Hand-over after the visit to a technical training company. It runs robotics courses and builds and mends its own course equipment. It wants a 3D-printed desktop robotic arm with five axes and a two-finger gripper, standing on its own box. Trainees program it, take it apart and print spares. We would build about 20 a year. It is a cheap product, but it has to last through courses.

**Work**
- Carry 30 g anywhere it can reach, and reach at least 430 mm from the shoulder, in every direction round the box.
- Joints turn at 60°/s, in short moves with rests between.
- Pick up anything from a plastic card to a 40 mm block.

**Place**
- Stand free on a desk, with no clamp, and never tip.
- Box and fittings within 260 x 260 mm. Stretched upright, the arm must pass under a shelf at 620 mm.
- One person carries several to class: 2.5 kg at most.
- Dry rooms, 15 to 30 °C.

**Supply and control**
- 12 V, about 100 W at peak, from its own store of energy. A lesson is one hour without mains.
- One switch must stop every drive.
- USB to a laptop. The lessons read position, load and temperature at each joint.

**Upkeep**
- Their printers have a bed of 250 x 210 mm. Every printed piece must fit it.
- Leads are what trainees break. The arm's leads must be changed without opening a joint.
- They keep few spares, so they want as few kinds of drive as possible.

Our side has the usual small-equipment shop: machining, sheet work, several kinds of printing, wood and electronics benches, with outside moulders, casters, platers and the common component suppliers.

# The design

**What the desk and the lesson ask**

The worst case is the arm stretched level with 30 g at the tips. I estimate the arm beyond the bracket at 570 g. All moments below rest on that estimate until an arm is weighed.

**1. Six identical bus servos**

| Axis | Needed | Working |
|---|---|---|
| Yaw | 0.26 N m | 0.05 kg m² to 1.05 rad/s in 0.2 s |
| Shoulder | 1.42 N m | level, loaded (estimate) |
| Elbow | 0.6 N m | forearm, hand and load, level |
| Wrist | 0.23 N m | 230 g at 75 mm, 30 g at 197 mm |
| Roll | under 0.05 N m | hand nearly balanced |

Small stepper motors would need gearing at the shoulder, and four more would ride on the arm. Hobby servos report nothing back. An RS-485 servo of the RX-28 class weighs 72 g with its horn, stalls at 2.77 N m and reports position, load and temperature. I rate it at half of stall, 1.39 N m, for moves and short holds. One kind serves all six places. A larger shoulder servo or a spring would give margin there, but adds another kind of spare.

**2. Reach: 183.5 + 100 + 197 mm**

This puts the grip point 480 mm from the shoulder. An arm of exactly 430 mm would arrive there dead straight, with no choice of hand angle. The extra 50 mm leaves the elbow bent at 430 mm, where the shoulder needs about 1.25 N m. The price is 1.42 N m at full stretch. That is over the rating, so the controller refuses any pose that asks more than 1.39 N m of the shoulder, reckoned from the weighed arm.

Yaw turns ±90° and the shoulder ±90° from upright, so the arm covers the other half of the circle by going over the top.

**3. The battery is the ballast**

A sealed lead-acid battery, 12 V 2.3 Ah and 950 g, lies on the right, 58.5 mm from the box's middle. The arm stands 58 mm left of the middle.

- Left feet, the worst side: battery 0.95 × 9.81 × 0.1575 = 1.47 N m, and the 625 g box 0.61 N m. The arm tips with 1.42 − 5.9 × 0.041 = 1.18 N m. The ratio is just over 1.7.
- With the arm in the middle, the right side would hold 0.98 against 0.84 N m, a ratio of only 1.2.
- Without the battery the left side holds 0.61 against 1.18 N m and tips. The arm must not run without it. With a plain on-off switch the charger alone could still drive it, so the rocker is a changeover switch, which joins the battery either to the servos or to the charger. The arm can't work while it charges.

**4. A box in two halves**

The box is 220 x 224 mm, so one piece would overhang a 210 mm bed. It divides 4 mm right of the middle. Prints this long can differ by 0.7 mm, so only one fit locates the halves: a 9 mm post in a round 9.2 mm cup. The second cup is a slot that only squares them. Floors have 0.4 mm of room at the walls, and 3.8 mm holes for M3.

**5. Yaw: the bearing carries, the servo turns**

Hanging the arm on the servo's output would put the whole tilting moment into its small bearing. A four-point thin-section bearing, 38.1 x 47.625 x 4.762 mm and rated for 20 N m of tilt, sits in the deck instead. The horn has no centre screw and floats on its spline, so the servo gives only torque. Ribs 9 mm deep carry the moment to the walls.

**6. Shoulder, elbow and wrist: horn on one side, bearing on the other**

Each servo case lies in a link. Its horn is screwed to one side of the neighbouring piece, and a small bearing on a pin in its back carries the other side: a 684 at the shoulder, a 623 at elbow and wrist. Steel pins of 2 mm share the torque with the horn screws at yaw, shoulder and elbow.

The shoulder bracket and the upper arm are PETG, because the shoulder servo gets too warm for PLA. All other prints are PLA. At stall the bracket's neck sees 2770 / (5.5 × 20.5² / 6) = 7.2 MPa.

Upper arm, forearm and fork each have a separate far side, so that they close round a servo with its horn on.

**7. Two geared fingers from one servo**

Parallel jaws would keep their faces square to a block, but need slides or links. Two 1:1 gears need one servo and one sleeve. The fingers open to about 58 mm at the grip point, and travel 2.5° past shut to pinch a card.

- Limited to 0.55 N m, the servo gives 0.277 / 0.111 = 2.5 N a tip.
- On a 40 mm block each finger stands at 10°, so friction must exceed 0.18. At 0.3, the grip holds about 0.6 N along the fingers against 0.3 N of load.
- With only the undriven finger blocked, the teeth see 0.55 / 0.0135 = 41 N. With a form factor of 0.31 that is 41 / (7.7 × 1.5 × 0.31) = 11.5 MPa. At full stall that becomes 57 MPa, more than I trust PLA with. The controller therefore writes the torque limit again at each start.

**8. Leads outside, power in four branches**

The bus plugs carry 3 A and a servo stalls at 1.4 A, so no branch has more than two: shoulder and elbow; yaw; wrist; roll and gripper. Each has a 3 A resettable fuse behind a 10 A main fuse. Leads lie open on the far side of the links, with a bow of slack between two ties at each joint. The plugs are reached with the joints closed.

**Making**

- All 17 plastic pieces that we make are filament prints. At 20 a year no mould pays, and the customer prints spares.
- Shells lie deck down. The upper arm and the main forearm piece stand on edge, so that layers run along them. Fingers lie flat, with solid teeth.
- Bearing seats are milled after printing to 0.03 mm of interference, each with a shoulder. Drive-pin holes are reamed.
- Two circuit boards are soldered: the controller, and a small one that takes a lead through the deck.
- Bought: servos, bearings, battery, switch, charger socket, plugs, M3 inserts, screws, feet and 15 cable ties.

**Assembly**

1. Set the inserts. Press the yaw bearing on its hub, fit the horn, and press the hub into the deck from below.
2. Screw the bracket to the hub, then the yaw servo in its cradle under the deck.
3. Slide in the deck board, lower the right shell on and fit the two upper seam screws.
4. Fit controller and plugs, then the right floor with its battery, the left floor, the two lower seam screws and the feet.
5. Close the upper arm round its two servos, lower it into the bracket's saddle, and fit pins and screws.
6. Add the forearm with the wrist servo, then the finished hand.
7. Plug in and tie the leads. Record the joint ranges and set the gripper's limit.

For service, cut the ties and pull the plugs to change an arm lead. The wrist's and the roll's leads end at the controller, which is reached through the left floor's window. The floors come off for battery and controller; for the deck board the right shell comes off too.

**Check against the brief**

| Target | Verdict |
|---|---|
| 30 g everywhere in reach | Missed at full stretch, which the controller refuses: 1.42 N m against a rating of 1.39. About 1.25 N m at 430 mm; to be tested. Open: it needs a lighter arm, a spring or a stronger shoulder servo |
| 430 mm, all round | Length met: 480 mm. Not shown with 30 g at 430 mm: 1.25 N m is only about a tenth under 1.39, and both are estimates. Weigh the arm and measure the servo's heat |
| 60°/s | To be tested under load; 360°/s unloaded |
| Card to 40 mm block | Opening met; grip on smooth blocks to be tested |
| 260 x 260 mm | Met: 220 x 229 mm with the switch |
| Under 620 mm | Met: 557 mm |
| 2.5 kg | 2.2 kg estimated; to be weighed |
| No tipping | 1.7 on the worst side at rest, 2.08 / (1.18 + 0.26) = 1.4 when a move stops in 0.2 s; to be tested |
| 12 V, about 100 W | Met: 6 × 1.4 × 12 = 101 W |
| One hour | About 1.5 h estimated; to be tested |
| One stop switch | Met: it cuts every drive, 8.4 A at most through a 10 A switch |
| USB and joint readings | Met: micro USB at the rear, and each servo reports all three |
| 15 to 30 °C | To be tested; the controller folds the arm when a servo reads 60 °C. PLA softens at about that, so servos held in PLA need a lower limit |
| 250 x 210 mm bed | Met: the longest print is 232 mm with its brim, and none is wider than 140 mm |
| Leads changed with joints closed | Met: the deck's 6 x 14 mm slot passes a 12.4 x 3.9 mm plug, the controller's plugs are reached through the floor's window, and the arm's are in the open |
| Few kinds of drive | Met: one |
| Spares printed by trainees | Missed for five of the 17 pieces: their bearing seats need milling |
| Cheap | Not costed; to be priced before release |
| Last through courses | Not shown: gear wear and fatigue of the bracket's neck must be worked out, then tested |

**Weak spots, all still open**

- There are no brakes, so the arm sinks when it is switched off. It should be parked folded, but the stop can catch it in any pose. It needs a brake or a spring, or the buyer's consent, which we don't have yet.
- The yaw servo's back hangs through the floor, 1 mm above the table. A soft mat could touch it, so the feet must be higher.
- Spares with bearing seats need milling, which the customer may have to leave to us. For trainees to print these five pieces, the seats must get crush ribs that hold a bearing unmilled. Trial prints have to settle the ribs' height and show that the bearing runs true.
- The gripper hangs on the roll servo's own bearing. Its load must be checked against the maker's limit.

**Milled spares**

The model that follows has no crush ribs yet, and they hold up its release.

design.py (build123d, millimetres) builds the pieces and their assembly, and ends with product, the parts list, where each made piece names the folder of its shop programs. Its other words: bodies: what moves as one, the first standing still; joins: how the copies of a body hold; joints: a tree, each at 0 in the pose drawn; couples: gears, screws, belts and cables; cables: drawn only; order: each copy with the way it comes from, and how far; show: about six seconds of the product at work; in_place: wound, tied or threaded where it sits; yearly: how many are made in a year; spec: the ratings, loads, sizes and flows of such a product; drives: what moves each axis; tools: tool points with their payload. Part 1 of 2:

FILE: design.py
"""Robot a printed five-axis arm with geared tweezers, on a two-part box."""

import functools
import math

from build123d import *


# Box
BOX_L, BOX_W, BOX_R = 220, 224, 32
DECK_Z, DECK_T, WALL = 46, 3, 2.4
FLOOR_Z, FLOOR_T = 8, 4
FLOOR_PLAY, BOX_HOLE = 0.4, 3.8  # room at the walls, and wide holes for M3: two prints of this length differ by up to 0.7
SEAM_X, SEAM_GAP = 4, 0.4
SKIRT_Z, SKIRT_X = 4, (-66, 78)
SLOT_X, SLOT_L, SLOT_W = 92, 108, 3
OPENING_X, OPENING_Y, OPENING_TOP, OPENING_R = -55, -97, 44.6, 4
LEDGE_HOLE = (-74, 102)
DIMPLE_AT = (1, -10)
WINDOW = [(-78, 85), (-55, 93), (-10, 93)]  # half of the left floor's window
FLANGE_T, FLANGE_H, FLANGE_LEG = 3.5, 12, 8  # seam flanges
LUG_X, LUG_Y, LUG_Z, LUG_W, LUG_RIM, LUG_GRIP = 14, 36, 29, 13, 1.5, 8  # the left half's lugs under the right half's posts
POST_D, POST_Y, SIDE_POST = 9, 105.5, (103.5, 62)
CUP_D, CUP_L = POST_D + 0.2, POST_D + 1  # the lugs' cups: the front one round, the rear one a slot along the seam
LEFT_POSTS = [(x, s * y) for x, y in ((-6, POST_Y), (-SIDE_POST[0], SIDE_POST[1])) for s in (-1, 1)]
RIGHT_POSTS = [(x, s * y) for x, y in ((74, POST_Y), SIDE_POST) for s in (-1, 1)]
RIB_T, RIB_H, RIB_X, RIB_Y = 2, 9, -45, 33
FOOT_D, FEET = 16, [(99, 78), (56, 101)]  # two at each corner, as far out as the floors go
SWITCH_X, JACK_X, PANEL_Z = 35, 57, 25  # rear wall
SWITCH_OPENING = (19.4, 13)  # the rocker switch's cut-out 19.2 x 13, which is 0.2 longer in a wall over 1.5 thick
USB_Z, USB_OPENING = 24.5, (13, 10)
LEAD_SLOT_AT, LEAD_SLOT = (-89, 68), (6, 14)  # behind the shoulder; lets a plug through the deck

# Battery: sealed lead-acid, 12 V 2.3 Ah, on its side beside the deck's slot
BATTERY_X, BATTERY_SIZE, BATTERY_PITCH = 58.5, (60, 178, 34), 156
TAB, TAB_OUT, CLIP = (0.8, 6.5, 4.8), 3, (3.4, 16, 7)  # push-on tabs 4.8 x 0.8, and their insulated receptacles
TRAY_WALL, TRAY_FLOOR, FOAM, FOAM_PITCH = 1.6, 2.5, (40, 20, 1.5), 120
TRAY_PLAY = 0.75  # on each side: such batteries are sold up to 1 mm longer and higher

# Boards
BOARD_AT, BOARD_SIZE, BOARD_R, BOARD_PITCH = (-53, 72.5, 32), (66, 72, 1.6), 3, (58, 64)
BOARD_SOCKETS = [(x, -25) for x in (-21, -7, 7, 21)]  # shoulder and elbow; yaw; wrist; roll and gripper
BOARD_TERMINALS = [(-27.5, y) for y in (21.5, 10.3, -0.9)]  # charger's minus, battery, switch
NANO_X, TERMINAL_PITCH = 12.5, 5
DECK_BOARD_AT, DECK_BOARD_SIZE, DECK_BOARD_R = (-6.3, 68, 42.15), (20, 30, 1.6), 1
DECK_PINS, UNDER_PINS = (7.5, 5), (0, -7.5)  # its sockets above and below the deck
RAIL_W, RAIL_LEDGE, PIN_ROOM = 2.2, 2, 1.25

# Bus servo, RX-28, 50.6 x 35.6 x 35.5: shaft along z, body along +x. Its flange threads are captive M2.5 nuts
SERVO_NOSE, SERVO_TAIL, SERVO_W, SERVO_CORNER = 11.5, 39.1, 35.6, 5
SERVO_FLANGE, SERVO_FLANGE_T, SERVO_FACE = 13, 4, 17.75  # from the middle plane
SERVO_WAIST, SERVO_CAP_W, SERVO_CAP_END = 25.2, 24, 32.5
SERVO_ROWS, SERVO_ACROSS = (-4.2, 12.8, 29.8), 30
SERVO_END_ROW, SERVO_END_ACROSS = 36, 17
ROW_HOLES = [[(x, s * SERVO_ACROSS / 2) for s in (-1, 1)] for x in SERVO_ROWS]
END_HOLES = [(SERVO_END_ROW, s * SERVO_END_ACROSS / 2) for s in (-1, 1)]
SCREWED, SPARE = ROW_HOLES[0] + END_HOLES, ROW_HOLES[1] + ROW_HOLES[2]
ROLL_SCREWED, TAIL_SCREWED = ROW_HOLES[0] + ROW_HOLES[1], ROW_HOLES[1] + END_HOLES
SERVO_PLAY = 0.25
SERVO_POCKET = SERVO_FACE + SERVO_PLAY  # the floor of the caps' pockets, and the seat of the flange screws
HORN_D, HORN_T, HORN_FACE, HORN_CIRCLE = 22, 3, 21, 16
SPLINE_D, SPLINE_TEETH, SPLINE_FROM, SPLINE_TO = 5.8, 25, 14, 18.5
PLUG_W, PLUG_T, PLUG_L, PLUG_PITCH = 12.4, 3.9, 8, 2.5  # Molex Mini-SPOX 5264, 4 ways
PLUG_NOSE, PLUG_ENTRY, PLUG_GRIP = (10.8, 3.2), 3.5, 0.06
SOCKET_T, SOCKET_H, SOCKET_PINS, ANGLED_L, ANGLED_PINS = 4.9, 5.9, 0.65, 7.9, 6.6  # its headers 5267 and 5268
PORT_X, PORT_Y, PORT_Z = 21.3, 15.3, 2
WIRE_D = 1.3
TIE_W, TIE_T, TIE_HEAD, TIE_BAR_T = 2.5, 1, (4.7, 5, 3.6), 1.6  # cable tie, and the printed bar that it goes round

# Fits and fastenings
PLAY, LEAD_IN = 0.3, 0.4
M2_HOLE, M2_HEAD, M25_HOLE, M25_HEAD, M3_HOLE, M3_HEAD = 2.3, 4.2, 2.8, 5.2, 3.4, 6.4
INSERT_D, INSERT_L, INSERT_HOLE, M3_GRIP = 4, 4, 5.2, 4
IDLER, SHOULDER_IDLER = (3, 10, 4), (4, 9, 4)  # bearings 623 and 684; they slide on their pins, and the horn locates the joint
IDLER_GAP, IDLER_BOSS, KEY_HOLE = 0.5, 15, 3.2
IDLER_PIN, DRIVE_PIN = (3, 10, 3.6), (2, 8, 2.5)  # ISO 2342 shank screws: size, length, thread length
AXLE_L, AXLE_THREAD, AXLE_HEAD = 10, 7, (7, 3)  # shoulder screw 4 x 10, M3
YAW_BEARING = (38.1, 47.625, 4.762)  # four-point contact, 1 1/2 x 1 7/8 x 3/16 inch
SEAT_PRESS = 0.03  # interference of the seats; shoulders keep the bearings when the plastic creeps
IDLER_SEAT, SHOULDER_IDLER_SEAT = IDLER[1] - SEAT_PRESS, SHOULDER_IDLER[1] - SEAT_PRESS
YAW_SEAT, YAW_JOURNAL = YAW_BEARING[1] - SEAT_PRESS, YAW_BEARING[0] + SEAT_PRESS

YAW_AT, SHOULDER_Z, UPPER_L, FORE_L = (-58, -1), 72, 183.5, 100
YAW, SHOULDER, ELBOW, WRIST, ROLL = 10, 104.5, 101, 39, 12

# Yaw unit
YAW_SERVO_Z, HORN_FLOAT = 18.75, 0.5  # the yaw horn has no centre screw: it floats on its spline, which takes only torque
CRADLE_SIZE, CRADLE_X, CRADLE_PITCH, CRADLE_T, CRADLE_WEB = (76, 62), 11, (56, 50), 5.75, 3.25
HUB_Z, HUB_TOP, HUB_FLANGE, HUB_CIRCLE, HUB_SCREWS, HUB_GRIP = 37, 43.5, 41.5, 30.4, 6, 4.5
SEAT_BOSS, SEAT_BOSS_Z, SEAT_LIP = 56, 37.75, 44.5

# Shoulder bracket
BRACKET_Z, BRACKET_T, BRACKET_FLAT, BRACKET_POINT = 47, 4, 13.5, 27
CHEEK_R, CHEEK_NECK = 13, 10
PILOT_D, PILOT_T = 8, 0.8  # DIN 9021 M2.5
SADDLE_TOP, SADDLE_KNEE, DOWEL_DEPTH = -6, -15.5, 4

# Links: x along the link, y along the axes (+y is the far side), z across
PLATE_HALF, PLATE_T, PLATE_END, PLATE_R = 20, 6.5, 16, 12
PLATE_OUT = SERVO_FLANGE + PLATE_T
STRAP_T, STRAP_R = 5.5, 12.5
STRAP_OUT = HORN_FACE + STRAP_T
LINK_WALL = 2.4
UPPER_HEEL, UPPER_WAIST, UPPER_NARROWS, UPPER_WIDENS, UPPER_RAMP = 14, 10.5, (36, 72), (104, 156), (52, 140)
UPPER_COVER_X, UPPER_SCREWS = 96, (108, 127)
FORE_WAIST, FORE_WIDENS, FORE_JOG, FORE_WEB = 9.5, (32, 68), (26, 58), (25, 51)
FORE_SCREW = 38

# Cable ties, all on the far side
DECK_TIES, DECK_TIE_Y, CHEEK_TIES, CHEEK_TIE_Z = (-55, -64), 56, (5.5, -4.5), -15
SHOULDER_TIE, WAIST_TIE, PLATE_TIES = (44, 11), (84, -2), ((117.5, 5), (147, 0))
STRAP_TIE_X, FORE_TIE_X, ROLL_TIE_X, PALM_TIE, PALM_TIE_PAD = 20, 62, 48, (76, 3), 1.5

# Wrist fork
ROLL_X, FORK_PLATE_T, FORK_TOP, FORK_HALF, FORK_LEAD_IN = 43, 5, 24.5, 8.5, 1
FORK_BACK, FORK_END = ROLL_X - PLATE_OUT, ROLL_X + SERVO_FLANGE + FORK_PLATE_T
FORK_SCREWS = [(ROLL_X + x, 4.3) for x in (-SERVO_FLANGE - 3, SERVO_FLANGE + 2.5)]
FORK_TONGUE, FORK_GRIP = 0.8, 3

# Gripper
PALM_BACK, PALM_WALL, PALM_FRONT, PALM_HALF = 63.5, 68, 105, 28.5
PALM_BACK_R, PALM_FRONT_R, COVER_FRONT, COVER_FRONT_R = 8, 12, 103, 17
GRIP_X, GRIP_SERVO_Z = 86, 19
SLOT_FLOOR, SLOT_H, COVER_T, PALM_SKIRT = -1, 9, 7, 10
SLOT_ROOF = SLOT_FLOOR - SLOT_H
FLARE_TOP, FLARE_X, FLARE_R = 14, (66, 76), 15
COVER_SCREWS, COVER_GRIP = [(69.5, s * 13.5) for s in (-1, 1)], 4.5
ROLL_SCREW_GRIP, CENTRE_POCKET = 2, 3  # the pocket for the head of the roll horn's centre screw is blind
MODULE, TEETH, BACKLASH, GEAR_T = 1.5, 18, 0.2, 7.7
TOOTHED = [(60, 145), (195, 335)]  # degrees from the blade; the gap between clears the cover's post
GRIP_Y = MODULE * TEETH / 2
FINGER_L, FINGER_T, FINGER_ROOT, FINGER_TIP = 115, 6, (2.5, 10), 2.4
FINGER_LAND, NOTCH_AT, NOTCH_END, NOTCH_DEPTH = 2, 6, 12, 1.3  # from the tip: a flat for thin things, then a V that seats round ones
FINGER_Z = GRIP_SERVO_Z - HORN_FACE
FINGER_SCREW_GRIP = 5.5
SLEEVE_D, SLEEVE_L, SLEEVE_BORE, SLEEVE_PAD, SLEEVE_SCREW_Z = 6, 8, 6.1, 19, 0.7

UP = (Align.CENTER, Align.CENTER, Align.MIN)
DOWN = (Align.CENTER, Align.CENTER, Align.MAX)
UNDER_DECK = DECK_Z - DECK_T
FLOOR_TOP = FLOOR_Z + FLOOR_T
CRADLE_Z = YAW_SERVO_Z + SERVO_FLANGE
CRADLE_POSTS = [(YAW_AT[0] + CRADLE_X + a * CRADLE_PITCH[0] / 2, YAW_AT[1] + b * CRADLE_PITCH[1] / 2) for a in (-1, 1) for b in (-1, 1)]
BOARD_HOLES = [(a * BOARD_PITCH[0] / 2, b * BOARD_PITCH[1] / 2) for a in (-1, 1) for b in (-1, 1)]
BOARD_POSTS = [(BOARD_AT[0] + x, BOARD_AT[1] + y) for x, y in BOARD_HOLES]
HIGH_LUGS, LOW_LUGS = [[(LUG_X, s * y) for s in (-1, 1)] for y in (LUG_Y, POST_Y)]
YAW_BEARING_Z = HUB_TOP - YAW_BEARING[2]
YAW_HORN_Z = YAW_SERVO_Z + HORN_FLOAT
DECK_BOARD_TOP = DECK_BOARD_AT[2] + DECK_BOARD_SIZE[2]


def frame(origin, x_dir, z_dir):
    return Plane(origin, x_dir=x_dir, z_dir=z_dir).location


def horn_holes(start=0, count=4, circle=HORN_CIRCLE):
    angles = [math.radians(start + 360 * k / count) for k in range(count)]
    return [(circle / 2 * math.cos(a), circle / 2 * math.sin(a)) for a in angles]


HUB_HOLES = horn_holes(0, HUB_SCREWS, HUB_CIRCLE)
FOUR_PINS, TWO_PINS = horn_holes(45), horn_holes(45, 2)  # drive pins, in the horn's holes between its screws


# Where each servo lies in the link that holds its case; FLIP turns to its back
FLIP = Rot(180, 0, 0)
TO_FAR, TO_NEAR = Rot(-90, 0, 0), Rot(90, 0, 0)
SHOULDER_SEAT = TO_NEAR
ELBOW_SEAT = frame((UPPER_L, 0, 0), (-1, 0, 0), (0, 1, 0))
WRIST_SEAT = frame((FORE_L, 0, 0), (-1, 0, 0), (0, 1, 0))
ROLL_SEAT = frame((ROLL_X, 0, 0), (0, 0, 1), (1, 0, 0))
GRIP_SEAT = frame((GRIP_X, GRIP_Y, GRIP_SERVO_Z), (0, -1, 0), (0, 0, -1))
# Cable ties: the piece, how many leads, and the seat, with x along the leads
TIE_SEATS = [
    *[("Shell left", leads, frame((x, DECK_TIE_Y, DECK_Z), (0, -1, 0), (0, 0, 1))) for leads, x in enumerate(DECK_TIES, 1)],
    *[("Shoulder bracket", leads, frame((x, STRAP_OUT, CHEEK_TIE_Z), (0, 0, 1), (0, 1, 0))) for leads, x in enumerate(CHEEK_TIES, 1)],
    *[("Upper arm", leads, Pos(SHOULDER_TIE[0], PLATE_OUT, side * SHOULDER_TIE[1]) * TO_FAR) for leads, side in ((1, -1), (1, 1), (2, 0))],
    ("Upper arm", 2, Pos(WAIST_TIE[0], PLATE_OUT, WAIST_TIE[1]) * TO_FAR),
    *[("Upper arm plate", leads, Pos(x, PLATE_OUT, z) * TO_FAR) for leads, (x, z) in enumerate(PLATE_TIES, 1)],
    ("Forearm side", 2, Pos(STRAP_TIE_X, STRAP_OUT, 0) * TO_FAR),
    ("Forearm side", 1, Pos(FORE_TIE_X, PLATE_OUT, 0) * TO_FAR),
    *[("Wrist strap", 1, Pos(x, STRAP_OUT, 0) * TO_FAR) for x in (STRAP_TIE_X, ROLL_TIE_X)],
    ("Gripper housing", 1, Pos(PALM_TIE[0], PALM_HALF + PALM_TIE_PAD, PALM_TIE[1]) * TO_FAR),
]
REAR_WALL = [frame((x, BOX_W / 2, PANEL_Z), (1, 0, 0), (0, 1, 0)) for x in (SWITCH_X, JACK_X)]


# ---------------------------------------------------------------- features that several pieces share


def turned(*outline):
    """A solid of revolution about z from (radius, z) corners."""
    with BuildPart() as body:
        with BuildSketch(Plane.XZ):
            Polygon(*outline, align=None)
        revolve(axis=Axis.Z)
    return body.part


def counterbore(hole, head, start, seat, top):
    """A screw's room along z: its clearance hole from start, its head's from seat to top."""
    return turned((0, start), (hole / 2, start), (hole / 2, seat), (head / 2, seat), (head / 2, top), (0, top))


def insert_hole():
    """For a heat-set insert, from z = 0 downward."""
    return turned((0, 0), (INSERT_D / 2 + 0.3, 0), (INSERT_D / 2, -0.3), (INSERT_D / 2, -INSERT_HOLE), (0, -INSERT_HOLE))


def cap_outline():
    """The room for a servo's cap, on its flange."""
    with BuildSketch(Plane.XY.offset(SERVO_FLANGE)) as outline:
        with Locations(((SERVO_CAP_END - SERVO_NOSE) / 2, 0)):
            RectangleRounded(SERVO_CAP_END + SERVO_NOSE + 2 * SERVO_PLAY, SERVO_CAP_W + 2 * SERVO_PLAY, 3)
    return outline.sketch


def servo_seat(bore, screwed, spare=(), top=PLATE_OUT):
    """What a plate on a servo's flange loses: a pocket for the cap, a bore at the axis, and the screws' holes."""
    with BuildPart() as seat:
        extrude(cap_outline(), amount=SERVO_POCKET - SERVO_FLANGE)
        with Locations((0, 0, SERVO_FLANGE)):
            Cylinder(bore / 2, top - SERVO_FLANGE, align=UP)
        for place in screwed:
            with Locations(place):
                add(counterbore(M25_HOLE, M25_HEAD, SERVO_FLANGE, SERVO_POCKET, top))
        for x, y in spare:
            with Locations((x, y, SERVO_FLANGE)):
                Cylinder(M3_HOLE / 2, top - SERVO_FLANGE, align=UP)
    return seat.part


def horn_seat(pins=()):
    """The holes of a strap that lies on a horn: four screws, the centre screw's head, and reamed holes for drive pins."""
    with BuildPart() as holes:
        with Locations(*horn_holes()):
            add(counterbore(M2_HOLE, M2_HEAD, HORN_FACE, STRAP_OUT - 2, STRAP_OUT))
        with Locations((0, 0, HORN_FACE)):
            Cylinder(M25_HEAD / 2, STRAP_T, align=UP)
        for x, y in pins:
            with Locations((x, y, HORN_FACE)):
                Cylinder(DRIVE_PIN[0] / 2, STRAP_T, align=UP)
    return holes.part


def horn_rim():
    """A rim on a strap's inner face that centres it on the horn."""
    inner = (HORN_D + PLAY) / 2
    return turned((inner, HORN_FACE), (inner, HORN_FACE - 0.7), (inner + 0.3, HORN_FACE - 1), (STRAP_R, HORN_FACE - 1), (STRAP_R, HORN_FACE))


def idler_boss():
    return turned((0, SERVO_FACE + IDLER_GAP), (IDLER_BOSS / 2 - LEAD_IN, SERVO_FACE + IDLER_GAP), (IDLER_BOSS / 2, SERVO_FACE + IDLER_GAP + LEAD_IN), (IDLER_BOSS / 2, HORN_FACE), (0, HORN_FACE))


def idler_seat():
    """The 623 bearing's seat with its shoulder, room for the pin's end, and the screwdriver's hole."""
    mouth, r = SERVO_FACE + IDLER_GAP, IDLER_SEAT / 2
    shoulder = mouth + IDLER[2]
    return turned((0, mouth), (r + LEAD_IN, mouth), (r, mouth + LEAD_IN), (r, shoulder), (r - 1, shoulder), (r - 1, shoulder + 2.2), (KEY_HOLE / 2, shoulder + 2.2), (KEY_HOLE / 2, STRAP_OUT), (0, STRAP_OUT))


def tie_bar(leads):
    """The width of the bar under a tie: leads lie side by side, their wires two by two."""
    return 2 * WIRE_D * leads + 0.2


def tie_ways(piece):
    """U-shaped tunnels under the piece's face, for its cable ties."""
    gap = TIE_T + 2 * PLAY
    with BuildPart() as tunnels:
        for leads, seat in [entry[1:] for entry in TIE_SEATS if entry[0] == piece]:
            with BuildSketch(Plane(seat * Plane.YZ.location)) as section:
                Rectangle(tie_bar(leads) + 2 * gap, TIE_BAR_T + gap, align=(Align.CENTER, Align.MAX))
                fillet(section.vertices().group_by(Axis.Y)[0], gap)
                Rectangle(tie_bar(leads), TIE_BAR_T, align=(Align.CENTER, Align.MAX), mode=Mode.SUBTRACT)
            extrude(amount=TIE_W / 2 + PLAY, both=True)
    return tunnels.part


def blend(start, end):
    """An S curve that leaves and arrives along x."""
    middle = (start[0] + end[0]) / 2
    return Bezier(start, (middle, start[1]), (middle, end[1]), end)


# ---------------------------------------------------------------- box


def box_plan(inset=0.0):
    with BuildSketch() as plan:
        RectangleRounded(BOX_L - 2 * inset, BOX_W - 2 * inset, BOX_R - inset)
    return plan.sketch


def lengthwise(half):
    """A half of the box with its long side along x, as it lies on the printer's bed; BOX_HALF turns it back."""
    with BuildPart() as piece:
        add(half, rotation=(0, 0, 90))
    return piece.part


def shell(side, *posts):
    """Deck and walls on one side of the seam, with its flange, and posts from the deck down to their heights: (places, z)."""
    with BuildPart() as half:
        extrude(Pos(0, 0, FLOOR_Z) * box_plan(), amount=DECK_Z - FLOOR_Z)
        extrude(Pos(0, 0, FLOOR_Z) * box_plan(WALL), amount=UNDER_DECK - FLOOR_Z, mode=Mode.SUBTRACT)
        with Locations(*[(sum(SKIRT_X) / 2, s * (BOX_W - WALL) / 2, SKIRT_Z) for s in (-1, 1)]):
            Box(SKIRT_X[1] - SKIRT_X[0], WALL, FLOOR_Z - SKIRT_Z, align=UP)
        split(bisect_by=Plane.YZ.offset(SEAM_X + side * SEAM_GAP / 2), keep=Keep.TOP if side > 0 else Keep.BOTTOM)
        chamfer(half.faces().sort_by(Axis.Z)[-1].edges(), 0.3)
        with BuildSketch(Plane.YZ.offset(SEAM_X)):
            with Locations((0, (UNDER_DECK + FLOOR_TOP) / 2)):
                Rectangle(BOX_W - 2 * WALL, UNDER_DECK - FLOOR_TOP)
            with Locations((0, FLOOR_TOP)):
                RectangleRounded(BOX_W - 2 * WALL - 2 * FLANGE_LEG, 2 * (UNDER_DECK - FLANGE_H - FLOOR_TOP), 5, mode=Mode.SUBTRACT)
        extrude(amount=side * FLANGE_T)
        for places, z in posts:
            with Locations(*[(x, y, z) for x, y in places]):
                Cylinder(POST_D / 2, UNDER_DECK - z, align=UP)
            with Locations(*[Pos(x, y, z) * FLIP for x, y in places]):
                add(insert_hole(), mode=Mode.SUBTRACT)
    return half.part


def lug(width, height):
    """From the left flange, across the seam, to a screw at the origin."""
    with BuildPart() as body:
        with BuildSketch():
            Circle(width / 2)
            Rectangle(LUG_X - SEAM_X + FLANGE_T, width, align=(Align.MAX, Align.CENTER))
            Circle(BOX_HOLE / 2, mode=Mode.SUBTRACT)
        extrude(amount=height)
    return body.part


def deck_board_way():
    """The deck board slides in from the seam on two sloping ledges, and the right half shuts it in."""
    x, y, z = DECK_BOARD_AT
    half, length = DECK_BOARD_SIZE[1] / 2 + PLAY, SEAM_X - x + DECK_BOARD_SIZE[0] / 2 + PLAY
    with BuildPart() as way:
        with BuildSketch(Plane.YZ.offset(SEAM_X)):
            side = [(half, DECK_BOARD_TOP), (half, z + 0.1), (half - RAIL_LEDGE, z + 0.1 - RAIL_LEDGE), (half - RAIL_LEDGE, UNDER_DECK - FLANGE_H)]
            Polygon(*[(y - across, high) for across, high in side], *[(y + across, high) for across, high in side[::-1]], align=None)
        extrude(amount=-length)
        with Locations((SEAM_X, y + UNDER_PINS[1], DECK_BOARD_TOP)):  # room for the lower socket's pins
            Box(length - 3, 3, PIN_ROOM, align=(Align.MAX, Align.CENTER, Align.MIN))
        with BuildSketch(Plane.XZ.offset(-y - DECK_PINS[1])):  # a window for the upper socket, with a ramp for its lead
            Polygon((SEAM_X, DECK_BOARD_TOP), (SEAM_X, DECK_Z), (SEAM_X - length - 1, DECK_Z), (SEAM_X - length + 2, DECK_BOARD_TOP), align=None)
        extrude(amount=PLUG_W / 2 + PLAY, both=True)
    return way.part


def make_shell_left():
    with BuildPart() as left:
        add(shell(-1, (LEFT_POSTS, FLOOR_TOP), (CRADLE_POSTS, CRADLE_Z + M3_GRIP), (BOARD_POSTS, BOARD_AT[2])))
        with BuildSketch(Plane.XY.offset(UNDER_DECK)):  # ribs that take the arm's moment to the walls
            with Locations(*[((SEAM_X - FLANGE_T + WALL - BOX_L / 2) / 2, YAW_AT[1] + s * RIB_Y) for s in (-1, 1)]):
                Rectangle(BOX_L / 2 - WALL + SEAM_X - FLANGE_T, RIB_T)
            for s in (-1, 1):
                with Locations((RIB_X, (YAW_AT[1] + s * (RIB_Y + BOX_W / 2 - WALL)) / 2)):
                    Rectangle(RIB_T, BOX_W / 2 - WALL - RIB_Y - s * YAW_AT[1])
        extrude(amount=-RIB_H)
        with BuildSketch(Plane.XZ.offset(-OPENING_Y)) as opening:
            with Locations((OPENING_X, FLOOR_TOP)):
                Rectangle(BOX_L / 2, OPENING_TOP - FLOOR_TOP, align=(Align.MAX, Align.MIN))
            fillet(opening.vertices().group_by(Axis.X)[-1].sort_by(Axis.Y)[0], OPENING_R)
        extrude(amount=BOX_R, mode=Mode.SUBTRACT)
        with Locations(YAW_AT):  # the yaw bearing's seat, under a lip of the deck
            seat, lip = YAW_SEAT / 2, SEAT_LIP / 2
            add(turned((0, SEAT_BOSS_Z), (SEAT_BOSS / 2, SEAT_BOSS_Z), (SEAT_BOSS / 2, UNDER_DECK), (0, UNDER_DECK)))
            add(turned((0, SEAT_BOSS_Z), (seat + LEAD_IN, SEAT_BOSS_Z), (seat, SEAT_BOSS_Z + LEAD_IN), (seat, HUB_TOP), (lip, HUB_TOP), (lip, DECK_Z), (0, DECK_Z)), mode=Mode.SUBTRACT)
        with Locations(*[(x, y, LUG_Z) for x, y in HIGH_LUGS]):
            add(lug(LUG_W, LUG_GRIP + LUG_RIM))
        with BuildSketch(Plane.XY.offset(LUG_Z + LUG_GRIP)):  # cups for the right half's posts: the round one locates it, the slot squares it
            with Locations(HIGH_LUGS[0]):
                Circle(CUP_D / 2)
            with Locations(HIGH_LUGS[1]):
                SlotOverall(CUP_L, CUP_D, rotation=90)
        extrude(amount=LUG_RIM, mode=Mode.SUBTRACT)
        chamfer(left.edges(Select.LAST).group_by(Axis.Z)[-1], LEAD_IN)
        with Locations(*[(x, y, FLOOR_TOP) for x, y in LOW_LUGS]):  # these lie between the right floor and its posts
            add(lug(BOX_W - 2 * (WALL + FLOOR_PLAY + POST_Y), LUG_GRIP - FLOOR_T))
        with Locations((SEAM_X - SEAM_GAP / 2, DECK_BOARD_AT[1], UNDER_DECK)):  # the deck board's rails
            Box(DECK_BOARD_SIZE[0] + RAIL_W + PLAY, DECK_BOARD_SIZE[1] + 2 * (RAIL_W + PLAY), DECK_T, align=(Align.MAX, Align.CENTER, Align.MAX))
        add(deck_board_way(), mode=Mode.SUBTRACT)
        with Locations((sum(DECK_TIES) / 2, DECK_TIE_Y, UNDER_DECK)):  # a pad under the ties' tunnels
            Box(24, 8, 2, align=DOWN)
        add(tie_ways("Shell left"), mode=Mode.SUBTRACT)
        with BuildSketch(Plane.XY.offset(DECK_Z)):
            with Locations(LEAD_SLOT_AT):
                RectangleRounded(*LEAD_SLOT, 1.5)
        extrude(amount=-DECK_T, mode=Mode.SUBTRACT)
        with BuildSketch(Plane.XY.offset(DECK_Z)):
            with Locations(DIMPLE_AT):
                SlotOverall(4, 2.5)
        extrude(amount=-0.6, mode=Mode.SUBTRACT)
        with BuildSketch(Plane.XZ.offset(-BOX_W / 2)):  # for a micro USB plug
            with Locations((BOARD_AT[0] - NANO_X, USB_Z)):
                RectangleRounded(*USB_OPENING, 2)
        extrude(amount=WALL, mode=Mode.SUBTRACT)
    return lengthwise(left.part)


def make_shell_right():
    low = FLOOR_Z + LUG_GRIP
    with BuildPart() as right:
        add(shell(1, (RIGHT_POSTS, FLOOR_TOP), (HIGH_LUGS, LUG_Z + LUG_GRIP), (LOW_LUGS, low)))
        with BuildSketch(Plane.YZ.offset(SEAM_X)):  # notches in the flange for the left half's lugs
            with Locations(*[(y, LUG_Z) for x, y in HIGH_LUGS]):
                Rectangle(LUG_W + 2 * PLAY, LUG_GRIP + LUG_RIM + PLAY, align=(Align.CENTER, Align.MIN))
            with Locations((0, FLOOR_TOP)):
                Rectangle(BOX_W - 2 * WALL, low + PLAY - FLOOR_TOP, align=(Align.CENTER, Align.MIN))
        extrude(amount=FLANGE_T, mode=Mode.SUBTRACT)
        with BuildSketch(Plane.XY.offset(DECK_Z)):
            with Locations((SLOT_X, 0)):
                RectangleRounded(SLOT_W, SLOT_L, 1)
        extrude(amount=-DECK_T, mode=Mode.SUBTRACT)
        with Locations(REAR_WALL[0]):  # the rocker switch's cut-out
            Box(*SWITCH_OPENING, WALL, align=DOWN, mode=Mode.SUBTRACT)
        with Locations(REAR_WALL[1]):  # the charger's socket, M8
            Cylinder(4.15, WALL, align=DOWN, mode=Mode.SUBTRACT)
    return lengthwise(right.part)


def floor(side, posts):
    with BuildPart() as half:
        extrude(Pos(0, 0, FLOOR_Z) * box_plan(WALL + FLOOR_PLAY), amount=FLOOR_T)
        split(bisect_by=Plane.YZ.offset(SEAM_X + side * SEAM_GAP / 2), keep=Keep.TOP if side > 0 else Keep.BOTTOM)
        chamfer(half.faces().sort_by(Axis.Z)[0].edges(), 0.3)
        with Locations(*[(x, y, FLOOR_TOP) for x, y in posts]):
            Hole(BOX_HOLE / 2)
    return half.part


def make_floor_left():
    with BuildPart() as left:
        add(floor(-1, LEFT_POSTS))
        with BuildSketch(Plane.XY.offset(FLOOR_Z)) as window:
            Polygon(*[(x, -y) for x, y in WINDOW], *WINDOW[::-1], align=None)
            fillet(window.vertices(), 1.5)
            with Locations(*[(LEDGE_HOLE[0], s * LEDGE_HOLE[1]) for s in (-1, 1)]):
                Circle(M3_HOLE / 2)
        extrude(amount=FLOOR_T, mode=Mode.SUBTRACT)
    return lengthwise(left.part)


def make_floor_right():
    width, length = BATTERY_SIZE[0] + 2 * TRAY_PLAY, BATTERY_SIZE[1] + 2 * TRAY_PLAY
    with BuildPart() as right:
        add(floor(1, RIGHT_POSTS + LOW_LUGS))
        with Locations((BATTERY_X, 0, FLOOR_Z)):  # a sunken tray for the battery
            Box(width + 2 * TRAY_WALL, length + 2 * TRAY_WALL, TRAY_FLOOR, align=DOWN)
            pocket = Box(width, length, FLOOR_T, align=UP, mode=Mode.SUBTRACT)
        chamfer([e for e in right.edges().group_by(Axis.Z)[-1] if pocket.distance_to(e) < 0.01], LEAD_IN)
    return lengthwise(right.part)


def make_controller_board():  # the bare board, which gets its parts when it is made
    with BuildPart() as board:
        with BuildSketch():
            RectangleRounded(*BOARD_SIZE[:2], BOARD_R)
            with Locations(*BOARD_HOLES):
                Circle(1.6, mode=Mode.SUBTRACT)
        extrude(amount=BOARD_SIZE[2])
    return board.part


def make_deck_board():  # it carries the shoulder's lead through the deck
    with BuildPart() as board:
        with BuildSketch():
            RectangleRounded(*DECK_BOARD_SIZE[:2], DECK_BOARD_R)
        extrude(amount=DECK_BOARD_SIZE[2])
    return board.part


# ---------------------------------------------------------------- yaw and shoulder


def make_yaw_cradle():  # in the yaw servo's coordinates
    plate, top, spigot = SERVO_FLANGE + CRADLE_T, YAW_BEARING_Z - YAW_SERVO_Z, YAW_SEAT / 2 - 0.1
    with BuildPart() as cradle:
        with BuildSketch(Plane.XY.offset(SERVO_FLANGE)):
            with Locations((CRADLE_X, 0)):
                RectangleRounded(*CRADLE_SIZE, 6)
        extrude(amount=CRADLE_T)
        with Locations((0, 0, plate)):  # the spigot centres it in the deck's seat, and holds the outer ring against the lip
            Cylinder(spigot, top - plate, align=UP)
        chamfer(cradle.faces().sort_by(Axis.Z)[-1].edges(), PLAY)
        with Locations((0, 0, SERVO_FLANGE + CRADLE_WEB)):  # room for the hub
            Cylinder(SEAT_LIP / 2, top, align=UP, mode=Mode.SUBTRACT)
        add(servo_seat(HORN_D + 1.5, END_HOLES, top=plate), mode=Mode.SUBTRACT)
        with Locations(*[(x, y, SERVO_FLANGE) for x, y in ROW_HOLES[1]]):
            Cylinder(M25_HOLE / 2, CRADLE_WEB, align=UP, mode=Mode.SUBTRACT)
        with Locations((CRADLE_X, 0)):
            with GridLocations(*CRADLE_PITCH, 2, 2):
                add(counterbore(M3_HOLE, POST_D + 2 * PLAY, SERVO_FLANGE, SERVO_FLANGE + M3_GRIP, plate), mode=Mode.SUBTRACT)
    return cradle.part


def make_yaw_hub():  # in the yaw horn's coordinates; its flange and the bracket clamp the inner ring
    foot, shoulder, top = HUB_Z - YAW_HORN_Z, YAW_BEARING_Z - YAW_HORN_Z, HUB_TOP - YAW_HORN_Z
    r, cup = YAW_JOURNAL / 2, (HORN_D + PLAY) / 2
    with BuildPart() as hub:
        with BuildSketch(Plane.XZ):
            Polygon((0, HORN_FACE), (cup, HORN_FACE), (cup, foot + PLAY), (cup + PLAY, foot), (HUB_FLANGE / 2, foot), (HUB_FLANGE / 2, shoulder), (r, shoulder), (r, top - LEAD_IN), (r - LEAD_IN, top), (0, top), align=None)
        revolve(axis=Axis.Z)
        with Locations(*[(x, y, top) for x, y in horn_holes()]):
            Hole(M2_HOLE / 2)
        with Locations(*[(x, y, top) for x, y in TWO_PINS]):
            Hole(DRIVE_PIN[0] / 2)
        with Locations(*[Pos(x, y, top) * FLIP for x, y in HUB_HOLES]):
            add(counterbore(M3_HOLE, 6, 0, HUB_GRIP, top - foot), mode=Mode.SUBTRACT)
    return hub.part


def make_shoulder_bracket():  # origin on the shoulder's axis
    foot, pad = BRACKET_Z - SHOULDER_Z, HUB_TOP - SHOULDER_Z
    root = foot + BRACKET_T
    with BuildPart() as bracket:
        with BuildSketch(Plane.XY.offset(foot)) as base:
            Polygon((BRACKET_POINT, 0), (BRACKET_FLAT, STRAP_OUT), (-BRACKET_FLAT, STRAP_OUT), (-BRACKET_POINT, 0), (-BRACKET_FLAT, -STRAP_OUT), (BRACKET_FLAT, -STRAP_OUT), align=None)
            fillet(base.vertices().filter_by_position(Axis.Y, -1, 1), 4)
        extrude(amount=BRACKET_T)
        with Locations((0, 0, pad)):  # a pad sunk in the deck, which stiffens the foot out to the cheeks
            Cylinder(HUB_FLANGE / 2, foot - pad, align=UP)
        with BuildSketch(Plane.XZ.offset(HORN_FACE), Plane.XZ.offset(-STRAP_OUT)):
            Circle(CHEEK_R)
            Polygon((-BRACKET_FLAT, root), (BRACKET_FLAT, root), (CHEEK_NECK, -7), (-CHEEK_NECK, -7), align=None)
        extrude(amount=STRAP_T)
        with BuildSketch(Plane.YZ):  # a buttress inside the horn's cheek; its top is a saddle that the horn drops into
            inner = -SERVO_FACE - IDLER_GAP
            Polygon((-HORN_FACE, root), (1 - SERVO_FLANGE, root), (inner, SADDLE_KNEE), (inner, SADDLE_TOP), (-HORN_FACE, SADDLE_TOP), align=None)
        extrude(amount=CHEEK_NECK, both=True)
        with BuildSketch(Plane.YZ):  # lead-in between the cheeks
            Polygon((-HORN_FACE, HORN_D / 2), (HORN_FACE, HORN_D / 2), (HORN_FACE + 1, CHEEK_R), (-HORN_FACE - 1, CHEEK_R), align=None)
        extrude(amount=CHEEK_R, both=True, mode=Mode.SUBTRACT)
        with Locations(TO_NEAR):  # the horn's cheek
            Cylinder(HORN_D / 2 + 0.1, HORN_FACE, align=UP, mode=Mode.SUBTRACT)
            add(horn_seat(FOUR_PINS), mode=Mode.SUBTRACT)
            add(turned((0, HORN_FACE), (PILOT_D / 2 + 0.1, HORN_FACE), (PILOT_D / 2 + 0.1, STRAP_OUT - LEAD_IN), (PILOT_D / 2 + 0.1 + LEAD_IN, STRAP_OUT), (0, STRAP_OUT)), mode=Mode.SUBTRACT)
        with Locations(TO_FAR):  # the bearing's cheek
            r, shoulder = SHOULDER_IDLER_SEAT / 2, STRAP_OUT - SHOULDER_IDLER[2]
            add(turned((0, HORN_FACE), (r - 0.8, HORN_FACE), (r - 0.8, shoulder), (r, shoulder), (r, STRAP_OUT - LEAD_IN), (r + LEAD_IN, STRAP_OUT), (0, STRAP_OUT)), mode=Mode.SUBTRACT)
        add(tie_ways("Shoulder bracket"), mode=Mode.SUBTRACT)
        with Locations(*[Pos(x, y, pad) * FLIP for x, y in HUB_HOLES]):  # the hub's screws
            add(insert_hole(), mode=Mode.SUBTRACT)
        with Locations(*[(x, y, pad) for x, y in horn_holes()]):  # room for the heads of the yaw horn's screws
            Cylinder(M2_HEAD / 2, 2.4, align=UP, mode=Mode.SUBTRACT)
        with Locations(*[(x, y, pad) for x, y in TWO_PINS]):  # the yaw horn's drive pins are its dowels
            add(turned((0, 0), (DRIVE_PIN[0] / 2 + PLAY, 0), (DRIVE_PIN[0] / 2, PLAY), (DRIVE_PIN[0] / 2, DOWEL_DEPTH), (0, DOWEL_DEPTH)), mode=Mode.SUBTRACT)
    return bracket.part


# ---------------------------------------------------------------- upper arm


def upper_outline(inset=0.0):
    wide, narrow, end = PLATE_HALF - inset, UPPER_WAIST - inset, UPPER_L + PLATE_END
    with BuildSketch(Plane.XZ) as outline:
        with BuildLine():
            Polyline((-UPPER_HEEL, 0), (-UPPER_HEEL, wide), (UPPER_NARROWS[0], wide))
            blend((UPPER_NARROWS[0], wide), (UPPER_NARROWS[1], narrow))
            Line((UPPER_NARROWS[1], narrow), (UPPER_WIDENS[0], narrow))
            blend((UPPER_WIDENS[0], narrow), (UPPER_WIDENS[1], wide))
            Polyline((UPPER_WIDENS[1], wide), (end, wide), (end, 0))
            mirror(about=Plane.XZ)
        make_face()
        fillet([v for v in outline.vertices() if abs(v.Y) > 1 and not 0 < v.X < UPPER_L], PLATE_R)
    return outline.sketch


def upper_room():
    """The hollow behind the ramp."""
    end, skin = UPPER_L - SERVO_TAIL - PLAY, 3
    with BuildPart() as room:
        with BuildSketch():
            with BuildLine():
                blend((UPPER_RAMP[0], SERVO_FLANGE + skin), (UPPER_RAMP[1], skin - PLATE_OUT))
                Polyline((UPPER_RAMP[1], skin - PLATE_OUT), (end, skin - PLATE_OUT), (end, SERVO_FLANGE + skin), (UPPER_RAMP[0], SERVO_FLANGE + skin))
            make_face()
            with Locations((UPPER_COVER_X + skin, 0)):
                Rectangle(UPPER_L, 2 * PLATE_OUT, align=(Align.MIN, Align.CENTER), mode=Mode.INTERSECT)
        extrude(amount=PLATE_HALF, both=True)
        extrude(upper_outline(LINK_WALL), amount=STRAP_OUT, both=True, mode=Mode.INTERSECT)
        with Locations(*[Pos(x, 0, 0) * TO_FAR for x in UPPER_SCREWS]):
            Cylinder(INSERT_D, 2 * STRAP_OUT, mode=Mode.SUBTRACT)
    return room.part


def make_upper_arm():
    fork, end = UPPER_L - SERVO_TAIL - PLAY, UPPER_L + PLATE_END
    with BuildPart() as arm:
        with BuildSketch():
            with BuildLine():
                blend((UPPER_RAMP[0], SERVO_FLANGE), (UPPER_RAMP[1], -PLATE_OUT))
                Polyline((UPPER_RAMP[1], -PLATE_OUT), (end, -PLATE_OUT), (end, -SERVO_FLANGE), (fork, -SERVO_FLANGE), (fork, SERVO_FLANGE), (UPPER_COVER_X, SERVO_FLANGE),
                         (UPPER_COVER_X, PLATE_OUT), (-UPPER_HEEL, PLATE_OUT), (-UPPER_HEEL, SERVO_FLANGE), (UPPER_RAMP[0], SERVO_FLANGE))
            make_face()
        extrude(amount=PLATE_HALF, both=True)
        extrude(upper_outline(), amount=STRAP_OUT, both=True, mode=Mode.INTERSECT)
        add(upper_room(), mode=Mode.SUBTRACT)
        with Locations(SHOULDER_SEAT * FLIP):
            add(servo_seat(IDLER[1], SCREWED), mode=Mode.SUBTRACT)
            with Locations(*[(PORT_X, s * (PORT_Y - 0.7), SERVO_FLANGE) for s in (-1, 1)]):  # windows for the plugs
                Box(PLUG_W + 2 * PLAY, PLUG_T + 2, PLATE_T, align=UP, mode=Mode.SUBTRACT)
        with Locations(ELBOW_SEAT * FLIP):
            add(servo_seat(IDLER_BOSS + 1.5, SCREWED, SPARE), mode=Mode.SUBTRACT)
        with Locations(*[Pos(x, SERVO_FLANGE, 0) * TO_FAR for x in UPPER_SCREWS]):
            add(insert_hole(), mode=Mode.SUBTRACT)
        add(tie_ways("Upper arm"), mode=Mode.SUBTRACT)
    return arm.part


def make_upper_arm_plate():  # a piece of its own, so that the elbow servo goes in with its horn on
    with BuildPart() as plate:
        extrude(Pos(0, SERVO_FLANGE, 0) * upper_outline(), amount=PLATE_T, dir=(0, 1, 0))
        split(bisect_by=Plane.YZ.offset(UPPER_COVER_X + PLAY), keep=Keep.TOP)
        with Locations(ELBOW_SEAT):
            add(servo_seat(HORN_D + 1.5, SCREWED, SPARE), mode=Mode.SUBTRACT)
        with Locations(*[Pos(x, 0, 0) * TO_FAR for x in UPPER_SCREWS]):
            add(counterbore(M3_HOLE, M3_HEAD, SERVO_FLANGE, SERVO_FLANGE + M3_GRIP, PLATE_OUT), mode=Mode.SUBTRACT)
        add(tie_ways("Upper arm plate"), mode=Mode.SUBTRACT)
    return plate.part


# ---------------------------------------------------------------- forearm


def fore_outline(inset=0.0):
    wide, narrow, end = PLATE_HALF - inset, FORE_WAIST - inset, FORE_L + PLATE_END
    with BuildSketch(Plane.XZ) as outline:
        with BuildLine():
            Polyline((0, 0), (0, narrow), (FORE_WIDENS[0], narrow))
            blend((FORE_WIDENS[0], narrow), (FORE_WIDENS[1], wide))
            Polyline((FORE_WIDENS[1], wide), (end, wide), (end, 0))
            mirror(about=Plane.XZ)
        make_face()
        fillet([v for v in outline.vertices() if abs(v.Y) > 1 and v.X > FORE_L], PLATE_R)
        Circle(STRAP_R)
        fillet([v for v in outline.vertices() if 1 < v.X < STRAP_R], 6)
    return outline.sketch


def fore_side(side, web):
    """Strap, jog and plate on one side; the web between the elbow and the wrist servo reaches to y = web."""
    (heel, fork), end = FORE_WEB, FORE_L + PLATE_END
    inner = [(fork, side * SERVO_FLANGE), (fork, web)] if web != side * SERVO_FLANGE else []
    with BuildPart() as half:
        with BuildSketch():
            with BuildLine():
                blend((FORE_JOG[0], side * STRAP_OUT), (FORE_JOG[1], side * PLATE_OUT))
                Polyline((FORE_JOG[1], side * PLATE_OUT), (end, side * PLATE_OUT), (end, side * SERVO_FLANGE), *inner, (heel, web), (heel, side * HORN_FACE),
                         (-PLATE_END, side * HORN_FACE), (-PLATE_END, side * STRAP_OUT), (FORE_JOG[0], side * STRAP_OUT))
            make_face()
        extrude(amount=PLATE_HALF, both=True)
        extrude(fore_outline(), amount=STRAP_OUT, both=True, mode=Mode.INTERSECT)
    return half.part


def make_forearm():
    with BuildPart() as arm:
        add(fore_side(-1, SERVO_FLANGE))
        web_end = arm.faces().filter_by(Plane.YZ).filter_by_position(Axis.X, FORE_WEB[1] - 1, FORE_WEB[1] + 1).edges().sort_by(Axis.Z)
        chamfer([web_end[0], web_end[-1]], 0.8)
        with Locations(TO_NEAR):
            add(idler_boss())
            add(idler_seat(), mode=Mode.SUBTRACT)
        with Locations(WRIST_SEAT * FLIP):
            add(servo_seat(IDLER_BOSS + 1.5, SCREWED, SPARE), mode=Mode.SUBTRACT)
        with Locations(Pos(FORE_SCREW, SERVO_FLANGE, 0) * TO_FAR):
            add(insert_hole(), mode=Mode.SUBTRACT)
    return arm.part


def make_forearm_side():  # a piece of its own, so that the straps close over horn and bearing
    with BuildPart() as side:
        add(fore_side(1, SERVO_FLANGE))
        with Locations(TO_FAR):
            add(horn_rim())
            add(horn_seat(TWO_PINS), mode=Mode.SUBTRACT)
        with Locations(WRIST_SEAT):
            add(servo_seat(HORN_D + 1.5, SCREWED, SPARE), mode=Mode.SUBTRACT)
        with Locations(Pos(FORE_SCREW, 0, 0) * TO_FAR):
            add(counterbore(M3_HOLE, M3_HEAD, SERVO_FLANGE, SERVO_FLANGE + M3_GRIP, STRAP_OUT), mode=Mode.SUBTRACT)
        add(tie_ways("Forearm side"), mode=Mode.SUBTRACT)
    return side.part


# ---------------------------------------------------------------- wrist


def fork_strap(side, end):
    with BuildPart() as strap:
        with BuildSketch(Plane.XZ.offset(-side * HORN_FACE)) as outline:
            Circle(STRAP_R)
            Rectangle(end, 2 * FORK_HALF, align=(Align.MIN, Align.CENTER))
            fillet([v for v in outline.vertices() if 1 < v.X < STRAP_R], 6)
        extrude(amount=-side * STRAP_T)
    return strap.part


def fork_plate(start, end):
    """A cross plate on one of the roll servo's flanges."""
    with BuildPart() as plate:
        with BuildSketch(Plane.YZ.offset(start)) as outline:
            Polygon((-HORN_FACE, -PLATE_END), (HORN_FACE, -PLATE_END), (HORN_FACE, FORK_TOP), (-HORN_FACE, FORK_TOP), align=None)
            fillet(outline.vertices().group_by(Axis.Y)[0], PLATE_R)
            Rectangle(2 * HORN_FACE, 2 * FORK_HALF)
        extrude(amount=end - start)
    return plate.part


def make_wrist_fork():  # the roll servo slides in with play, and is screwed to the front plate only
    back, front, mouth = ROLL_X - SERVO_FLANGE - SERVO_PLAY, ROLL_X + SERVO_FLANGE, FORK_TOP - FORK_LEAD_IN
    with BuildPart() as fork:
        add(fork_strap(-1, FORK_END))
        fillet(fork.edges().filter_by(Axis.Z).group_by(Axis.X)[-1].sort_by(Axis.Y)[0], 4.5)
        add(fork_plate(FORK_BACK, back))
        add(fork_plate(front, FORK_END))
        with Locations(TO_NEAR):
            add(idler_boss())
            add(idler_seat(), mode=Mode.SUBTRACT)
        with Locations(ROLL_SEAT * FLIP * Pos(0, 0, SERVO_PLAY)):
            add(servo_seat(IDLER[1], (), ROLL_SCREWED), mode=Mode.SUBTRACT)
        extrude(ROLL_SEAT * cap_outline(), amount=FORK_PLATE_T, mode=Mode.SUBTRACT)
        with Locations(*[ROLL_SEAT * Pos(x, y, SERVO_FLANGE) for x, y in ROLL_SCREWED]):
            Cylinder(M25_HOLE / 2, FORK_PLATE_T, align=UP, mode=Mode.SUBTRACT)
        with BuildSketch(Plane.XZ):  # lead-in for the servo's flanges
            Polygon((back, mouth), (front, mouth), (front + FORK_LEAD_IN, FORK_TOP), (back - FORK_LEAD_IN, FORK_TOP), align=None)
        extrude(amount=HORN_FACE, both=True, mode=Mode.SUBTRACT)
        with BuildSketch(Plane.YZ.offset(ROLL_X - SERVO_POCKET - SERVO_PLAY)):  # and for its caps
            cap = SERVO_CAP_W / 2 + SERVO_PLAY
            Polygon((-cap, mouth), (cap, mouth), (cap + FORK_LEAD_IN, FORK_TOP), (-cap - FORK_LEAD_IN, FORK_TOP), align=None)
        extrude(amount=2 * PLATE_OUT, mode=Mode.SUBTRACT)
        with Locations(*[Pos(x, HORN_FACE, z) * TO_FAR for x, z in FORK_SCREWS]):  # pilots for 2.2 tapping screws
            Cylinder(0.9, 7.2, align=DOWN, mode=Mode.SUBTRACT)
    return fork.part


def make_wrist_strap():
    with BuildPart() as strap:
        add(fork_strap(1, FORK_END + 0.5))
        with Locations((ROLL_X - SERVO_PLAY / 2, HORN_FACE, 0)):  # a tongue between the cross plates
            Box(2 * SERVO_FLANGE + SERVO_PLAY - PLAY, FORK_TONGUE, 2 * FORK_HALF, align=(Align.CENTER, Align.MAX, Align.CENTER))
        with Locations(TO_FAR):
            add(horn_rim())
            add(horn_seat(), mode=Mode.SUBTRACT)
        with Locations(*[Pos(x, 0, z) * TO_FAR for x, z in FORK_SCREWS]):
            add(counterbore(2.5, 4.6, HORN_FACE, HORN_FACE + FORK_GRIP, STRAP_OUT), mode=Mode.SUBTRACT)
        add(tie_ways("Wrist strap"), mode=Mode.SUBTRACT)
    return strap.part


# ---------------------------------------------------------------- gripper


def palm_outline(back, front, front_r):
    with BuildSketch() as outline:
        with Locations((back, 0)):
            Rectangle(front - back, 2 * PALM_HALF, align=(Align.MIN, Align.CENTER))
        fillet(outline.vertices().group_by(Axis.X)[0], PALM_BACK_R)
        fillet(outline.vertices().group_by(Axis.X)[-1], front_r)
    return outline.sketch

def make_gripper_housing():
    seat, horn = GRIP_SERVO_Z - SERVO_FLANGE, ROLL_X + HORN_FACE
    with BuildPart() as housing:
        extrude(Pos(0, 0, SLOT_ROOF) * palm_outline(PALM_BACK, PALM_FRONT, PALM_FRONT_R), amount=FLARE_TOP - SLOT_ROOF)
        with BuildSketch(Plane.XZ):  # the skirt flares up to the back wall
            with BuildLine():
                RadiusArc((FLARE_X[0], FLARE_TOP), (FLARE_X[1], PALM_SKIRT), -FLARE_R)
                Polyline((FLARE_X[1], PALM_SKIRT), (PALM_FRONT, PALM_SKIRT), (PALM_FRONT, FLARE_TOP), (FLARE_X[0], FLARE_TOP))
            make_face()
        extrude(amount=PALM_HALF, both=True, mode=Mode.SUBTRACT)
        with BuildSketch(Plane.XY.offset(SLOT_ROOF)):  # the gears' slot, which leaves two posts for the cover's inserts
            with Locations((PALM_WALL, 0)):
                Rectangle(PALM_FRONT, 2 * PALM_HALF, align=(Align.MIN, Align.CENTER))
            with Locations(*COVER_SCREWS):
                Circle(INSERT_D, mode=Mode.SUBTRACT)
        extrude(amount=SLOT_H, mode=Mode.SUBTRACT)
        with Locations((GRIP_X, -GRIP_Y, SLOT_FLOOR)):  # a pad that guides the idle finger's face
            Cylinder(SLEEVE_PAD / 2, SLOT_H - SLEEVE_L, align=DOWN)
        with BuildSketch(Plane.XY.offset(seat)) as bed:  # the servo's bed, open to the front
            with Locations((PALM_WALL, GRIP_Y - SERVO_TAIL - PLAY)):
                Rectangle(PALM_FRONT, SERVO_TAIL + SERVO_NOSE + 2 * PLAY, align=(Align.MIN, Align.MIN))
            chamfer(bed.vertices().group_by(Axis.X)[0], SERVO_CORNER)
            with Locations((PALM_FRONT - PALM_FRONT_R + 3, 0)):
                Rectangle(PALM_FRONT_R, 2 * PALM_HALF, align=(Align.MIN, Align.CENTER))
        extrude(amount=FLARE_TOP - seat, mode=Mode.SUBTRACT)
        with Locations(Pos(horn, 0, 0) * Rot(0, -90, 0)):  # a recess that centres it on the roll horn
            Cylinder((HORN_D + PLAY) / 2, horn - PALM_BACK, align=UP, mode=Mode.SUBTRACT)
            with Locations((SLOT_ROOF, 0)):
                Box(4, 18, horn - PALM_BACK, align=UP, mode=Mode.SUBTRACT)
        with Locations(ROLL_SEAT):
            with Locations(*horn_holes(45)):
                add(counterbore(M2_HOLE, M2_HEAD, HORN_FACE, HORN_FACE + ROLL_SCREW_GRIP, PALM_FRONT - ROLL_X), mode=Mode.SUBTRACT)
            with Locations((0, 0, HORN_FACE)):
                Cylinder(M25_HEAD / 2, CENTRE_POCKET, align=UP, mode=Mode.SUBTRACT)
        with Locations(GRIP_SEAT):
            add(servo_seat(HORN_D + 1.2, TAIL_SCREWED, top=GRIP_SERVO_Z - SLOT_FLOOR), mode=Mode.SUBTRACT)
        with Locations((GRIP_X, -GRIP_Y, SLEEVE_SCREW_Z)):  # the sleeve's screw
            add(turned((0, 1), (3.36, 1), (3.36, 0), (M3_HOLE / 2, -1.66), (M3_HOLE / 2, -3), (0, -3)), mode=Mode.SUBTRACT)
        with Locations(*[Pos(x, y, SLOT_ROOF) * FLIP for x, y in COVER_SCREWS]):
            add(insert_hole(), mode=Mode.SUBTRACT)
        with Locations((PALM_TIE[0], PALM_HALF, SLOT_FLOOR)):  # a pad for the tie
            Box(8, PALM_TIE_PAD, 2 * (PALM_TIE[1] - SLOT_FLOOR), align=(Align.CENTER, Align.MIN, Align.MIN))
        add(tie_ways("Gripper housing"), mode=Mode.SUBTRACT)
    return housing.part


def make_gripper_cover():  # a piece of its own, so that the fingers go in
    with BuildPart() as cover:
        extrude(Pos(0, 0, SLOT_ROOF) * palm_outline(ROLL_X + HORN_FACE + PLAY, COVER_FRONT, COVER_FRONT_R), amount=-COVER_T)
        chamfer(cover.faces().sort_by(Axis.Z)[0].edges(), 0.8)
        with Locations(*[Pos(x, y, SLOT_ROOF) * FLIP for x, y in (*COVER_SCREWS, (GRIP_X, -GRIP_Y))]):
            add(counterbore(M3_HOLE, 6, 0, COVER_GRIP, COVER_T), mode=Mode.SUBTRACT)
    return cover.part


def gear_tooth():
    """One involute tooth along +x, 20 degrees pressure angle."""
    pitch = MODULE * TEETH / 2
    base, tip, root = pitch * math.cos(math.radians(20)), pitch + MODULE, pitch - 1.25 * MODULE
    involute = lambda r: math.tan(math.acos(base / r)) - math.acos(base / r)
    half = lambda r: (math.pi * MODULE - BACKLASH) / (4 * pitch) + involute(pitch) - involute(r)
    flank = [(r * math.cos(half(r)), r * math.sin(half(r))) for r in (base + (tip - base) * k / 4 for k in range(5))]
    foot = ((root - 0.2) * math.cos(half(base)), (root - 0.2) * math.sin(half(base)))
    with BuildSketch() as tooth:
        with BuildLine():
            Polyline((root - 0.5, 0), foot, flank[0])
            Spline(*flank)
            Line(flank[-1], (flank[-1][0], 0))
            mirror(about=Plane.XZ)
        make_face()
    return tooth.sketch


def finger(side):
    """A gear with its blade, about its pivot; side is +1 for the far finger. The blades meet at the tips."""
    inner, step, root = -side * (GRIP_Y - 0.05), 360 / TEETH, GRIP_Y - 1.25 * MODULE
    angles = [(k + (0.5 if side < 0 else 0)) * step for k in range(TEETH)]
    on_root = lambda v: abs(math.hypot(v.X, v.Y) - root) < 0.01 and abs(v.Y) > 0.01
    with BuildPart() as body:
        with BuildSketch() as gear:
            Circle(root)
            with Locations(*[Rot(0, 0, side * a) for a in angles if any(first < a < last for first, last in TOOTHED)]):
                add(gear_tooth())
            fillet([v for v in gear.vertices() if on_root(v)], 0.3 * MODULE)
        extrude(amount=-GEAR_T)
        with BuildSketch() as blade:
            Circle(root)
            notch = [(FINGER_L - NOTCH_END, inner), (FINGER_L - NOTCH_AT, inner + side * NOTCH_DEPTH), (FINGER_L - FINGER_LAND, inner)]
            corners = [(0, side * FINGER_ROOT[0]), *notch, (FINGER_L, inner), (FINGER_L, inner + side * FINGER_TIP), (0, side * FINGER_ROOT[1])]
            Polygon(*corners[::side], align=None)
            fillet(max((v for v in blade.vertices() if on_root(v)), key=lambda v: v.X), 2.5)
        extrude(amount=-FINGER_T)
    return body.part


def make_driven_finger():
    with BuildPart() as driven:
        add(finger(1))
        with Locations(*[Pos(x, y, 0) * FLIP for x, y in horn_holes()]):
            add(counterbore(M2_HOLE, M2_HEAD, 0, FINGER_SCREW_GRIP, GEAR_T), mode=Mode.SUBTRACT)
        Hole(M25_HEAD / 2)
    return driven.part


def make_idle_finger():
    with BuildPart() as idle:
        add(finger(-1))
        Hole(SLEEVE_BORE / 2)
    return idle.part


# ---------------------------------------------------------------- bought parts


def plug_outline(tight=0.0):
    """The section of a plug's nose."""
    with BuildSketch() as outline:
        Rectangle(PLUG_NOSE[0] - tight, PLUG_NOSE[1])
        with Locations(*[(s * PLUG_W / 4, -PLUG_NOSE[1] / 2) for s in (-1, 1)]):  # keys
            Rectangle(1.2, PLUG_T - PLUG_NOSE[1])
    return outline.sketch


def make_bus_plug():  # the wires leave at z = 0; without its crimps and ramp
    with BuildPart() as plug:
        Box(PLUG_W, PLUG_T, PLUG_L - PLUG_ENTRY, align=UP)
        extrude(plug_outline(), amount=PLUG_L)
    return plug.part


PORTS = [Pos(PORT_X, s * PORT_Y, PORT_Z + PLUG_ENTRY - PLUG_L) * Rot(0, 0, 90 - 90 * s) for s in (-1, 1)]
